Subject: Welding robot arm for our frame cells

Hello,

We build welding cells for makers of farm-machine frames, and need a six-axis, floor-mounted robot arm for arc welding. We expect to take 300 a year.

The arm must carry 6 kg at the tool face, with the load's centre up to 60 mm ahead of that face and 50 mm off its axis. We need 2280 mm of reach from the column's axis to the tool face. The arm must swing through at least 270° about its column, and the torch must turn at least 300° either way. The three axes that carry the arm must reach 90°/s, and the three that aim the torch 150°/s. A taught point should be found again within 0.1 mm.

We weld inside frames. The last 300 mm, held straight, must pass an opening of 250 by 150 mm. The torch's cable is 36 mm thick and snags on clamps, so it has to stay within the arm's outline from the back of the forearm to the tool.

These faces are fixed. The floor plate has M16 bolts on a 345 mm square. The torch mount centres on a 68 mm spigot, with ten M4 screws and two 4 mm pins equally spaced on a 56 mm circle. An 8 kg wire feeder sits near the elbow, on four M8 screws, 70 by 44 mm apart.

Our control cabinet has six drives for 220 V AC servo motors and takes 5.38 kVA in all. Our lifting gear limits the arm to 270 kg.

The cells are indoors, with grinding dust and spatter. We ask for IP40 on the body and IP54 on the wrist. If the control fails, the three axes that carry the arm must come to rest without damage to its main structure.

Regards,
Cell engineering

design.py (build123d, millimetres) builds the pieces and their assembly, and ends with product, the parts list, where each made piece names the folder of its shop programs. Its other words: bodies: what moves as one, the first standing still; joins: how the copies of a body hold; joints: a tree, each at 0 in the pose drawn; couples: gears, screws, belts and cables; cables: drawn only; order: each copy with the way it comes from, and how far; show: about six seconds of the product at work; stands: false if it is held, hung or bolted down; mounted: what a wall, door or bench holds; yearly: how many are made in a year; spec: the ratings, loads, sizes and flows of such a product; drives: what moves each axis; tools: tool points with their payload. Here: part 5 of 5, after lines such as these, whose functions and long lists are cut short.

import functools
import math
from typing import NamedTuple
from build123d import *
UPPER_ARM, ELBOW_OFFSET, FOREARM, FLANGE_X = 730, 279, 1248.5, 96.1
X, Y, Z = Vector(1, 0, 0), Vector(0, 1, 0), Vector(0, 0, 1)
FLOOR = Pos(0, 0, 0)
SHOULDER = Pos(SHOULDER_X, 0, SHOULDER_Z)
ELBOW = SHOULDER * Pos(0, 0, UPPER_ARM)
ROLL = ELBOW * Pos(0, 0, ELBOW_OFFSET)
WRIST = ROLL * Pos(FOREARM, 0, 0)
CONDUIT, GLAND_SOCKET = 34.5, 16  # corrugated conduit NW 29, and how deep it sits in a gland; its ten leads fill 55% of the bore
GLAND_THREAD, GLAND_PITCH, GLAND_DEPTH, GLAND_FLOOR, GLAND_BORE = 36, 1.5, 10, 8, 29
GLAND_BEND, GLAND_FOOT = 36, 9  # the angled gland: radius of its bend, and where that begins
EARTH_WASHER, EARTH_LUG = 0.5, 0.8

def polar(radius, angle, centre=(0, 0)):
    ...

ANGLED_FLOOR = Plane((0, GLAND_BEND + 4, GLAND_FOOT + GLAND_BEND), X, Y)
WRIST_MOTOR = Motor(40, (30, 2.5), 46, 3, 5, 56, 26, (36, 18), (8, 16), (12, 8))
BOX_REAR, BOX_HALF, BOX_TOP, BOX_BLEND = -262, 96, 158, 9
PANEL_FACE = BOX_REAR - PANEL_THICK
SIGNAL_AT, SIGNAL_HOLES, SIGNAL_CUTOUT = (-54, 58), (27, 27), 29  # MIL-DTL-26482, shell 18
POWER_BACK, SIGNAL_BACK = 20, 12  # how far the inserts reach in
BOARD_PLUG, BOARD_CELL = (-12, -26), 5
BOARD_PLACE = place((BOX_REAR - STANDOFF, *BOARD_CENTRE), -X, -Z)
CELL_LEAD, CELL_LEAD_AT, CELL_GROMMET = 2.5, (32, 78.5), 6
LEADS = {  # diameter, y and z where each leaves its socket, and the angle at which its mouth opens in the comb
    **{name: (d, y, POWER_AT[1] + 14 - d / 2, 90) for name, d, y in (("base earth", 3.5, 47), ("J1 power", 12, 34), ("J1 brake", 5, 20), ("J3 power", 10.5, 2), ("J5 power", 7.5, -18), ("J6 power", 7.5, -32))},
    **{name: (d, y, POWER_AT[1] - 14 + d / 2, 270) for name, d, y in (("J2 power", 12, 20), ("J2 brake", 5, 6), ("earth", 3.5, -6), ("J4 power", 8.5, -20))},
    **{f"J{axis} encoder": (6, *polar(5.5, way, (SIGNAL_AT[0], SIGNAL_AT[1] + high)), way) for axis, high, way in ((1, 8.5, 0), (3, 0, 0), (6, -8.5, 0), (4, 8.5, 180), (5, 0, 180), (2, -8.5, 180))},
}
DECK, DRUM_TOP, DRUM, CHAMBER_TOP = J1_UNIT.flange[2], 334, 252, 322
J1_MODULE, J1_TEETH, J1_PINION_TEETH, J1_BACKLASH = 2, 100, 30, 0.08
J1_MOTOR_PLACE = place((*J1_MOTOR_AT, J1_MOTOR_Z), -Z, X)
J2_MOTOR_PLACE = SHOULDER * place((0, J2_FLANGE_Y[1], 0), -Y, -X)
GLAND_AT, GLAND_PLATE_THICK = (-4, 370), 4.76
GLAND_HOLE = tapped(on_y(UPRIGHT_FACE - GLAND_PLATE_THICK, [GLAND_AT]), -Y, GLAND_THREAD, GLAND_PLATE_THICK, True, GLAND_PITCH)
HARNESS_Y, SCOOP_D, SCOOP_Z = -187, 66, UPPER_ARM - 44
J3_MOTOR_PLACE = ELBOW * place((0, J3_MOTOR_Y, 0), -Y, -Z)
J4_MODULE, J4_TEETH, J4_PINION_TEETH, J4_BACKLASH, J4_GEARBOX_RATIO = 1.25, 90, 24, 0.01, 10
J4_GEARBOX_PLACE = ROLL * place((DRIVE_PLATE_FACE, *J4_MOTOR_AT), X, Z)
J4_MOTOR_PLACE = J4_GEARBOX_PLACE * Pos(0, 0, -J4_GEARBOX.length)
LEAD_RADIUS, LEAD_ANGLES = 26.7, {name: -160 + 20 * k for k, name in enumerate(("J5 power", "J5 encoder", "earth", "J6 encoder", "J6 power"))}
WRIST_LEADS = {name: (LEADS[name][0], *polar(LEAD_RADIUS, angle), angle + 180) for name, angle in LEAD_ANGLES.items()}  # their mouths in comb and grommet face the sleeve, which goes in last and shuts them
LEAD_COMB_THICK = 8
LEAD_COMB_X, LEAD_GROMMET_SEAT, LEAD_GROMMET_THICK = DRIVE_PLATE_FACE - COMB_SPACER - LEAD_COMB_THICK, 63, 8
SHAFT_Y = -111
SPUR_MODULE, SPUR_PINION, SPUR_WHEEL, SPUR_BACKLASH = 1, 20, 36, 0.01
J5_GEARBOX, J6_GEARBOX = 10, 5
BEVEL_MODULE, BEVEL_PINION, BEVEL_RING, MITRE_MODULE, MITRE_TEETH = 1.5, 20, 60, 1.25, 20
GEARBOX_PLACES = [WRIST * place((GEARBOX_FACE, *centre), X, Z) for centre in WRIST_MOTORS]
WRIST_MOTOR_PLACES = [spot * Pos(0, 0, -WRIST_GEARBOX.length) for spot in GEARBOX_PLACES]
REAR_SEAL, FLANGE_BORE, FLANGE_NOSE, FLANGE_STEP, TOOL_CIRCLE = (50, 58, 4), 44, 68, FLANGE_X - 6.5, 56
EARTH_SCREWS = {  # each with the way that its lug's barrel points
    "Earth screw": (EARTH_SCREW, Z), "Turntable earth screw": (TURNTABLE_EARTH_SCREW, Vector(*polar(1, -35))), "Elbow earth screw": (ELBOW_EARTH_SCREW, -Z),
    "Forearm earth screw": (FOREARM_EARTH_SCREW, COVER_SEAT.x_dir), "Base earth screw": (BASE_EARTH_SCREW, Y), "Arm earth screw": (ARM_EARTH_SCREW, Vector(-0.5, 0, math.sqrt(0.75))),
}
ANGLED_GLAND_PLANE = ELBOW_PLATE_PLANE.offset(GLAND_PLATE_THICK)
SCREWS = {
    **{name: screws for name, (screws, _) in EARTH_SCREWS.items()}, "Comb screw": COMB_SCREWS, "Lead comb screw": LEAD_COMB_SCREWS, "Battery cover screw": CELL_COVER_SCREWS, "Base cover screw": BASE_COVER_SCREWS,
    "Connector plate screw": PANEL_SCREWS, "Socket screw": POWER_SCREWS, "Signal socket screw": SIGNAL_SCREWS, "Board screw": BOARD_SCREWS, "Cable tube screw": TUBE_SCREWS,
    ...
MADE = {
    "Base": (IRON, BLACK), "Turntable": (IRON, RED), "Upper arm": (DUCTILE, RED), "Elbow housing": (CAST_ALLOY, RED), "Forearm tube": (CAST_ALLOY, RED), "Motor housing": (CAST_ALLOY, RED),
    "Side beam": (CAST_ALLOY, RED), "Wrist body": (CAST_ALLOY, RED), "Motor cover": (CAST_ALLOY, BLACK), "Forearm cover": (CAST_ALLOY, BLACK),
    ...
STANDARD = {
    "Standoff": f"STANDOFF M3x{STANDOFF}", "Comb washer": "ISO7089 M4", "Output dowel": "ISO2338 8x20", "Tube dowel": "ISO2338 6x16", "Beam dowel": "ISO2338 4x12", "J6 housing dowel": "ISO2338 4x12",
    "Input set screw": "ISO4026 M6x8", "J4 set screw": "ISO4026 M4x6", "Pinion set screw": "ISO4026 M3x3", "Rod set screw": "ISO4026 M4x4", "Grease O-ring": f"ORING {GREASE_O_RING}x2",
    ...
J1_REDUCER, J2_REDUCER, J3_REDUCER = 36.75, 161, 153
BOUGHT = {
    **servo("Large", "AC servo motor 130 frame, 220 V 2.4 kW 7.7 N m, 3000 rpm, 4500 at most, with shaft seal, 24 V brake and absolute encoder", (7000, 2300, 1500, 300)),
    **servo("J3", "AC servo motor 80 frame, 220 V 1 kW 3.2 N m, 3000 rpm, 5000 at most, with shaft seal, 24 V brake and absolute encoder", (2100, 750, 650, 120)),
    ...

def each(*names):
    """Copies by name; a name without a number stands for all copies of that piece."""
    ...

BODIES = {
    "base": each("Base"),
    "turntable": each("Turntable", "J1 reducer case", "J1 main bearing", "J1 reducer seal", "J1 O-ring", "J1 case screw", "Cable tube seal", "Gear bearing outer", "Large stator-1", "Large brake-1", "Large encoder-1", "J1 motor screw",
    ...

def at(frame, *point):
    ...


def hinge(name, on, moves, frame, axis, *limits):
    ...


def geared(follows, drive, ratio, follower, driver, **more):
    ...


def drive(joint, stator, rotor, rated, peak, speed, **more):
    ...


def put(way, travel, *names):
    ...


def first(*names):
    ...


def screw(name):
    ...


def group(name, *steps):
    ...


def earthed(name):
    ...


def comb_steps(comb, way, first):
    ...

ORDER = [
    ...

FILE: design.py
    group("connector plate", first("Connector plate"), put(X, 14, "Standoff"), *earthed("Earth screw"), put(-X, 25, "Power socket"), screw("Socket screw"), put(-X, 15, "Signal socket"), screw("Signal socket screw"),
          put(-X, 10, "Battery grommet"), put(-X, 10, "Battery board"), screw("Board screw"), put(-X, 35, "Battery cover"), screw("Battery cover screw"), *comb_steps("Cable comb", X, 1), screw("Comb screw")),
    put(-X, 60, "@connector plate"), screw("Connector plate screw"), put(-Y, 5, "Rating plate"),
    put(-Z, 12, "Base cover"), screw("Base cover screw"),
]


# ================================================================ cables
def cable(d, *legs, finish="black rubber", bend=3.3):
    """legs: (body, frame, corners...). Each corner is rounded to a radius of bend diameters."""
    corners = [(body, (frame * Pos(Vector(p))).position) for body, frame, *points in legs for p in points]
    ways = [(b - a).normalized() for (_, a), (_, b) in zip(corners, corners[1:])]
    through = [(*corners[0], ways[0])]
    for (body, corner), before, after in zip(corners[1:], ways, ways[1:]):
        reach = bend * d * math.tan(math.radians(before.get_angle(after)) / 2)
        through += [(body, corner - before * reach, before), (body, corner + after * reach, after)] if reach > 0.5 else [(body, corner, after)]
    through.append((*corners[-1], ways[-1]))
    return {"d": d, "finish": finish, "through": [[body, [round(v, 1) for v in point], [round(v, 3) for v in way]] for body, point, way in through]}


def joined(*runs):
    """One cable of several runs; between them it hangs free."""
    return {**runs[0], "through": [point for run in runs for point in run["through"]]}


EARTH_FINISH = "green plastic"


def earth_wire(*legs):
    return cable(LEADS["earth"][0], *legs, finish=EARTH_FINISH)


def lug(name, *reaches, number=0):
    """Points on the line of an earth lug's barrel, so far from its screw."""
    screws, barrel = EARTH_SCREWS[name]
    return [screws.points[number] + screws.way * (EARTH_WASHER + 2.4) + barrel * reach for reach in reaches]


BUNDLE_ANGLES = {"J6 encoder": 6, "J3 encoder": 41, "earth": 74, "J3 power": 140, "J5 power": 200, "J6 power": 251, "J4 encoder": 296, "J5 encoder": 331}
BUNDLE = {"J4 power": (1, -1), "arm's earth": polar(12, 99), **{name: polar((GLAND_BORE - 1 - LEADS[name][0]) / 2, angle) for name, angle in BUNDLE_ANGLES.items()}}  # places in the conduit
BUNDLE_Y, CONDUIT_START = -9, GLAND_HOLE.points[0] - Y * GLAND_FLOOR
SLACK_X, SLACK_SWING, SLACK_RISE = (390, 690), 120, 8  # the wave in which the wrist leads lie in the forearm tube: from, to; degrees round the sleeve; off it


def riser(name, bore, *beyond, **look):
    """From a socket's insert through the comb, the bell and the hollow J1, where it is free to twist."""
    d, y, z, _ = LEADS[name]
    return cable(d, ("base", FLOOR, (PANEL_FACE + (SIGNAL_BACK if "encoder" in name else POWER_BACK), y, z), (-170, y, z), (*bore, z)), ("turntable", FLOOR, (*bore, DRUM_TOP - 8), *beyond), **look)


def into_conduit(name, start=None):
    across, high = BUNDLE[name]
    return [(GLAND_AT[0] + across, y, GLAND_AT[1] + high) for y in (start or BUNDLE_Y + high, CONDUIT_START.Y)]


def out_of_conduit(name, reach, *beyond):
    """Round the bend of the elbow's gland, and so far into the side box."""
    across, high = BUNDLE[name]
    bend = [polar(GLAND_BEND + high, angle, (GLAND_BEND, GLAND_FOOT)) for angle in range(90, 181, 15)]
    points = [(ANGLED_FLOOR.origin.Y + 4, bend[0][1]), *bend, (-high, -GLAND_PLATE_THICK - reach)]
    return "elbow", ELBOW, *(ANGLED_GLAND_PLANE.from_local_coords((-across, y, z)) for y, z in points), *beyond


def round_sleeve(name, turn, leave, *end):
    """Through the comb, along the sleeve in a wave that is 30 longer than the straight way, and through the grommet. Twisted by the whole range of J4."""
    (_, y, z, _), (start, stop), steps = WRIST_LEADS[name], SLACK_X, 10
    shares = [math.sin(math.pi * k / steps) ** 2 for k in range(steps + 1)]
    wave = [(start + (stop - start) * k / steps, *polar(LEAD_RADIUS + SLACK_RISE * share, LEAD_ANGLES[name] + SLACK_SWING * share)) for k, share in enumerate(shares)]
    return [("elbow", ROLL, (turn, y, z), (LEAD_COMB_X + LEAD_COMB_THICK + 5, y, z)), ("forearm", ROLL, *wave), ("forearm", WRIST, (leave, y, z), *end)]


def into_plug(axis, terminal, reach):
    """Straight into a wrist motor's power plug (0) or encoder socket (1)."""
    point = (WRIST.inverse() * WRIST_MOTOR_PLACES[axis - 5] * Pos(WRIST_MOTOR.terminals()[terminal])).position
    return point - Y * reach, point


# The conduit is held at both glands and both grommets. Its two free loops stand off the hubs and enter them near the axes, so that J2 and J3 mostly twist them
ANGLED_GLAND_FLOOR = ANGLED_GLAND_PLANE.from_local_coords(ANGLED_FLOOR.origin)
LOWER_LOOP_END = (0, -232, 20)
CONDUIT_RUNS = [cable(CONDUIT, leg, bend=3.05) for leg in (
    ("turntable", FLOOR, CONDUIT_START, (GLAND_AT[0], -364, GLAND_AT[1]), (115, -319, 441)),
    ("upper arm", SHOULDER, LOWER_LOOP_END, (0, HARNESS_Y, 52), (0, HARNESS_Y, 150), (0, -203, 400), (0, HARNESS_Y, UPPER_ARM - 140), (0, HARNESS_Y, UPPER_ARM - 42), (0, -225, UPPER_ARM - 10)),
    ("elbow", ELBOW, (59, -316, 64), ANGLED_GLAND_FLOOR + ANGLED_GLAND_PLANE.y_dir * 218, ANGLED_GLAND_FLOOR))]

# The cabinet takes 380 V three-phase, 5.38 kVA, and is left out. Its rails reach the robot through the two sockets:
#   220 V motor phases, one servo drive for each motor, at the power socket: J1 and J2 45 A peak on 70 A poles, J3 18 A on 40 A poles, J4 8 A and J5 3.3 A on 16 A poles, J6 3.3 A on 10 A poles
#   24 V for the brakes, 3.5 A in all, one relay output for each, off when the stop button drops the drives' contactor: the power socket's 10 A poles
#   5 V for the encoders, 0.9 A in all, and one RS-485 pair each to its drive: signal socket
#   3.6 V, 0.3 mA, from the cell on the battery board: to the signal socket's battery poles, and so into every encoder lead
#   protective earth, 2.5 mm2: from the power socket to connector plate, base and turntable, from there to upper arm and elbow, and on to the forearm; also a core in every power lead.
#     Each wire ends in a lug and on a screw of its own
# Each drive trips on its motor's overload (current squared over time), behind the cabinet's breaker. The cell has a fuse, a resistor and a diode on its board.
# Every motor has a screened power lead and a screened encoder lead of its own, made for torsion and unbroken from socket to motor:
#   4 x 4 mm2 for J1 and J2 (12 across), 4 x 1.5 for J3 (10.5), 4 x 0.75 for J4 (8.5), 4 x 0.5 for J5 and J6 (7.5); three pairs for each encoder (6).
# J1 and J2 have a brake lead too; the other brakes have a pair in the power lead. The leads of J3 to J6 run side by side in a conduit from turntable to elbow, inside which they are not drawn.
# Combs hold the leads in the base and before J4, a grommet after it; the leads snap into them from the side. The cable ties on turntable and forearm have no pieces
CABLES = [
    riser("J1 power", (-6, 17), (-6, 17, 352), (-8, 28, 388), (-8, 28, 476)),
    riser("J1 brake", (-20, 8), (-20, 8, 345), (-25, 35, 385), (-42, 58, 544), (-21, 58, 544)),
    riser("J1 encoder", (3, 21), (3, 21, 344), (19, 39, 401), (34, 53, 584), (-8, 53, 584), (-8, 80, 584)),

    riser("J2 power", (6, 12), (6, 12, 368), (76, 48, 389), (111, 139, 392), (160, 139, 392)),
    riser("J2 brake", (16, 7), (16, 7, 346), (36, 30, 354), (75, 52, 361), (114, 192, 422), (162, 192, 422)),
    riser("J2 encoder", (14, -12), (14, -12, 358), (26, 33, 356), (66, 56, 356), (103, 232, 449), (165, 232, 449)),
    *[riser(name, into_conduit(name)[0][:2], *into_conduit(name)) for name in BUNDLE if "earth" not in name],
    joined(*CONDUIT_RUNS),
    cable(LEADS["J3 power"][0], out_of_conduit("J3 power", 48, (231, -15, 196), (132, 40, 72), (87, 90, 0), (52, 90, 0))),
    cable(LEADS["J3 encoder"][0], out_of_conduit("J3 encoder", 29, (211, -21, 198), (120, 48, 72), (65, 145, 0), (34.6, 145, 0))),
    cable(LEADS["J4 power"][0], out_of_conduit("J4 power", 19), ("elbow", ROLL, (226, -118, -10), (190, -107, -5), (156, -107, -5))),
    cable(LEADS["J4 encoder"][0], out_of_conduit("J4 encoder", 63), ("elbow", ROLL, (194, -122, 3), (100.5, -121, -5), (100.5, -99, -5))),
    cable(LEADS["J5 power"][0], out_of_conduit("J5 power", 61, (195, -38, 232)), *round_sleeve("J5 power", 210, -506, (-381, -152, 22), *into_plug(5, 0, 26))),
    cable(LEADS["J5 encoder"][0], out_of_conduit("J5 encoder", 31, (186, -38, 239)), *round_sleeve("J5 encoder", 198, -474, (-384, -139, 15), *into_plug(5, 1, 21.5))),
    cable(LEADS["J6 power"][0], out_of_conduit("J6 power", 44, (199, -13, 213)), *round_sleeve("J6 power", 208, -494, (-381, -152, -33), *into_plug(6, 0, 26))),
    cable(LEADS["J6 encoder"][0], out_of_conduit("J6 encoder", 25, (209, -32, 228)), *round_sleeve("J6 encoder", 200, -497, (-395, -139, -41), *into_plug(6, 1, 21.5))),
    cable(CELL_LEAD, ("base", BOARD_PLACE, (*BOARD_PLUG, 8.6), (*BOARD_PLUG, 18)),
          ("base", FLOOR, (PANEL_FACE - 25, *CELL_LEAD_AT), *((BOX_REAR + 18, *spot) for spot in (CELL_LEAD_AT, (SIGNAL_AT[0], CELL_LEAD_AT[1]), SIGNAL_AT)), (PANEL_FACE + SIGNAL_BACK, *SIGNAL_AT)), finish="red plastic"),
    earth_wire(("base", FLOOR, *lug("Earth screw", 10, 34), lug("Earth screw", 34)[0] - Y * 12)),
    earth_wire(("base", FLOOR, (PANEL_FACE + POWER_BACK, *LEADS["base earth"][1:3]), (-170, *LEADS["base earth"][1:3]), (-84, 40, 134), *lug("Base earth screw", 24, 10))),
    riser("earth", (-6, 3), (-6, 3, 347), *lug("Turntable earth screw", 27, 10), finish=EARTH_FINISH),
    earth_wire(("turntable", FLOOR, *lug("Turntable earth screw", 10, 26, number=1), (-23, 19, 376), *into_conduit("earth", -10))),
    joined(earth_wire(("turntable", FLOOR, *lug("Turntable earth screw", 10, 30, number=2), (-25, 22, 380), *into_conduit("arm's earth", -37))), {"through": CONDUIT_RUNS[0]["through"][1:]},
           earth_wire(("upper arm", SHOULDER, LOWER_LOOP_END, (0, -204, 40), (25, -165, 66), *lug("Arm earth screw", 30, 10)))),  # leaves the conduit by a slit in the lower hub
    earth_wire(out_of_conduit("earth", 20), ("elbow", ROLL, (265, -130, -55), *lug("Elbow earth screw", 22, 10))),
    earth_wire(("elbow", ROLL, *lug("Elbow earth screw", 10, 25, number=1), (249, -102, -43), (218, -32, -46)), *round_sleeve("earth", 219, -491, (-470, -55, -17), *lug("Forearm earth screw", 37, 10))),
]

SHAFT_FRAME = WRIST * Pos(0, SHAFT_Y, 0)
SPUR, BEVEL = SPUR_WHEEL / SPUR_PINION, BEVEL_RING / BEVEL_PINION
product = {
    "name": "Six-axis welding robot arm",
    "yearly": 300,
    "pieces": {**{name: {"folder": name.lower().replace(" ", "_"), "material": material, "finish": finish} for name, (material, finish) in MADE.items()},
               **{name: {"bought": size, **({"finish": "zinc steel"} if name in SCREWS else {})} for name, size in STANDARD.items()}, **BOUGHT},
    "bodies": BODIES,
    "joins": [["Rating plate-1", "Base-1", "glue"], ["Lead grommet-1", "Motor housing-1", "press"], ["Cable sleeve-1", "Lead grommet-1", "press"], ["Battery grommet-1", "Connector plate-1", "press"],
              ["Sleeve bush-1", "Rear cover-1", "press"], ["Sleeve bush-2", "Motor housing-1", "press"], ["J4 front seal-1", "J4 bearing ring-1", "press"], ["J4 rear seal-1", "Drive plate-1", "press"],
              *[[copy, "Upper arm-1", "press"] for copy in each("Harness grommet")], *[[copy, "Connector plate-1", "press"] for copy in each("Standoff")],
              *[[copy, "Hollow shaft-1", "press"] for copy in each("Bush")], ["Cable tube seal-1", "Turntable-1", "press"], ["Rear seal-1", "Wrist body-1", "press"],
              *[[f"Wrist seal-{k}", f"Bearing ring-{k}", "press"] for k in (1, 2)], ["Buffer-1", "Stop sleeve-1", "press"],
              *[[copy, "Wrist body-1", "press"] for copy in each("J6 housing dowel")],
              ["Output dowel-1", "Base-1", "press"], *[[f"Output dowel-{k}", "Upper arm-1", "press"] for k in (2, 3)], *[[f"Tube dowel-{k}", "Forearm tube-1", "press"] for k in (1, 2)], ["Tube dowel-3", "Roll ring-1", "press"],
              *[[copy, "Motor housing-1", "press"] for copy in each("Beam dowel")], *[[f"Eccentric pin-{k + 1}", seat, "glue"] for k, seat in enumerate(("Elbow housing-1", "Side beam-1", "Side beam-1"))], ["Gear bearing inner-1", "Centre gear-1", "press"],
              ["Bevel pinion-1", "Hollow shaft-1", "press"], ["Bevel pinion-2", "Cross shaft-1", "press"],
              ["J6 wheel-1", "Drive rod-1", "glue"], ["Mitre gear-1", "Drive rod-1", "glue"], ["Mitre gear-2", "Cross shaft-1", "glue"],
              *[[pinion, f"{axis} gearbox output-1", "glue"] for pinion, axis in (("J4 pinion-1", "J4"), ("Wrist pinion-1", "J5"), ("Wrist pinion-2", "J6"))]],  # retaining compound takes up the play of keys and flats
    "joints": [
        hinge("J1", "base", "turntable", FLOOR, Z, -155, 155),
        hinge("J2", "turntable", "upper arm", SHOULDER, -Y, -110, 68),
        hinge("J3", "upper arm", "elbow", ELBOW, -Y, -75, 110),
        hinge("J4", "elbow", "forearm", ROLL, X, -153, 153),
        hinge("J5", "forearm", "wrist", WRIST, -Y, -130, 120),
        hinge("J6", "wrist", "flange", WRIST, X, -360, 360),
        hinge("centre gear", "turntable", "centre gear", FLOOR, Z),
        hinge("J1 rotor", "turntable", "J1 rotor", J1_MOTOR_PLACE, Z),
        hinge("J2 rotor", "turntable", "J2 rotor", J2_MOTOR_PLACE, -Y),
        hinge("J3 rotor", "elbow", "J3 rotor", J3_MOTOR_PLACE, -Y),
        hinge("J4 pinion", "elbow", "J4 pinion", J4_GEARBOX_PLACE, X),
        hinge("J4 rotor", "elbow", "J4 rotor", J4_MOTOR_PLACE, X),
        hinge("hollow shaft", "forearm", "hollow shaft", SHAFT_FRAME, X),
        hinge("J5 pinion", "forearm", "J5 pinion", GEARBOX_PLACES[0], X),
        hinge("J5 rotor", "forearm", "J5 rotor", WRIST_MOTOR_PLACES[0], X),
        hinge("cross shaft", "wrist", "cross shaft", WRIST, -Y),
        hinge("drive rod", "forearm", "drive rod", SHAFT_FRAME, X),
        hinge("J6 pinion", "forearm", "J6 pinion", GEARBOX_PLACES[1], X),
        hinge("J6 rotor", "forearm", "J6 rotor", WRIST_MOTOR_PLACES[1], X),
    ],
    "couples": [
        geared("centre gear", "J1", J1_REDUCER, "J1 reducer input", "J1 reducer output", unit=True),
        geared("J1 rotor", "centre gear", -J1_TEETH / J1_PINION_TEETH, "J1 pinion", "Centre gear"),
        geared("J2 rotor", "J2", J2_REDUCER, "J2 input gear", "J2 reducer output", unit=True),
        geared("J3 rotor", "J3", -J3_REDUCER, "J3 input gear", "J3 reducer output", unit=True),
        geared("J4 pinion", "J4", -J4_TEETH / J4_PINION_TEETH, "J4 pinion", "J4 shaft"),
        geared("J4 rotor", "J4 pinion", J4_GEARBOX_RATIO, "J4 rotor", "J4 gearbox output", unit=True),
        geared("hollow shaft", "J5", -BEVEL, "Bevel pinion-1", "Bevel ring gear-1"),
        geared("J5 pinion", "hollow shaft", -SPUR, "Wrist pinion-1", "Hollow shaft"),
        geared("J5 rotor", "J5 pinion", J5_GEARBOX, "J5 rotor", "J5 gearbox output", unit=True),
        geared("cross shaft", "J6", -BEVEL, "Bevel pinion-2", "Bevel ring gear-2"),
        geared("drive rod", "cross shaft", -1, "Mitre gear-1", "Mitre gear-2"),  # a differential: the wrist carries the cross shaft, so the rod truly turns by -(cross shaft + J5)
        geared("J6 pinion", "drive rod", -SPUR, "Wrist pinion-2", "J6 wheel"),
        geared("J6 rotor", "J6 pinion", J6_GEARBOX, "J6 rotor", "J6 gearbox output", unit=True),
    ],
    "drives": [  # the motor's torque through its gearing, less the losses, and no more than the reducer bears
        drive("J1", "Large stator-1", "Large rotor-1", 800, 2400, 106),
        drive("J2", "Large stator-2", "Large rotor-2", 1050, 2690, 135),  # 7.7 x 161 x 0.85; the motor's top speed is 3620 rpm
        drive("J3", "J3 stator", "J3 rotor", 410, 1020, 128),  # 3.2 x 153 x 0.85; 3260 rpm
        drive("J4", "J4 stator", "J4 rotor", 39, 98, 168),  # 1.27 x 37.5 x 0.85 is 40
        drive("J5", "J5 stator", "J5 rotor", 14, 42, 324),
        drive("J6", "J6 stator", "J6 rotor", 7, 21, 504, **{"with": "J5"}),
    ],
    "tools": [{"on": "Flange-1", "at": at(WRIST, FLANGE_X, 0, 0), "payload_kg": 6}],
    "cables": CABLES,
    "order": ORDER,
    "show": [
        {"move": {"J1": -50, "J2": -25, "J3": 5, "J4": 0, "J5": -60, "J6": 0}, "seconds": 1.2},
        {"move": {"J1": -35, "J2": -45, "J3": 5, "J4": 35, "J5": -50, "J6": -90}, "seconds": 0.9},
        {"move": {"J1": 0, "J2": -36, "J3": -10, "J4": 0, "J5": -45, "J6": 30}, "seconds": 1.1, "steady": True},
        {"move": {"J1": 35, "J2": -45, "J3": 5, "J4": -35, "J5": -50, "J6": 180}, "seconds": 1.1, "steady": True},
        {"move": {"J1": 20, "J2": 15, "J3": 20, "J4": -90, "J5": 70, "J6": 290}, "seconds": 1.1},
        {"move": {"J1": 0, "J2": 0, "J3": 0, "J4": 0, "J5": 0, "J6": 0}, "seconds": 1},
    ],
    "stands": False,
    "mounted": ["Base-1"],
    "spec": {"grams": 238000, "volts": 220, "watts": 5380, "ip": 40, "mates": [["Flange-1", f"PCD {TOOL_CIRCLE}"], ["Base-1", "holes 345"]]},
}
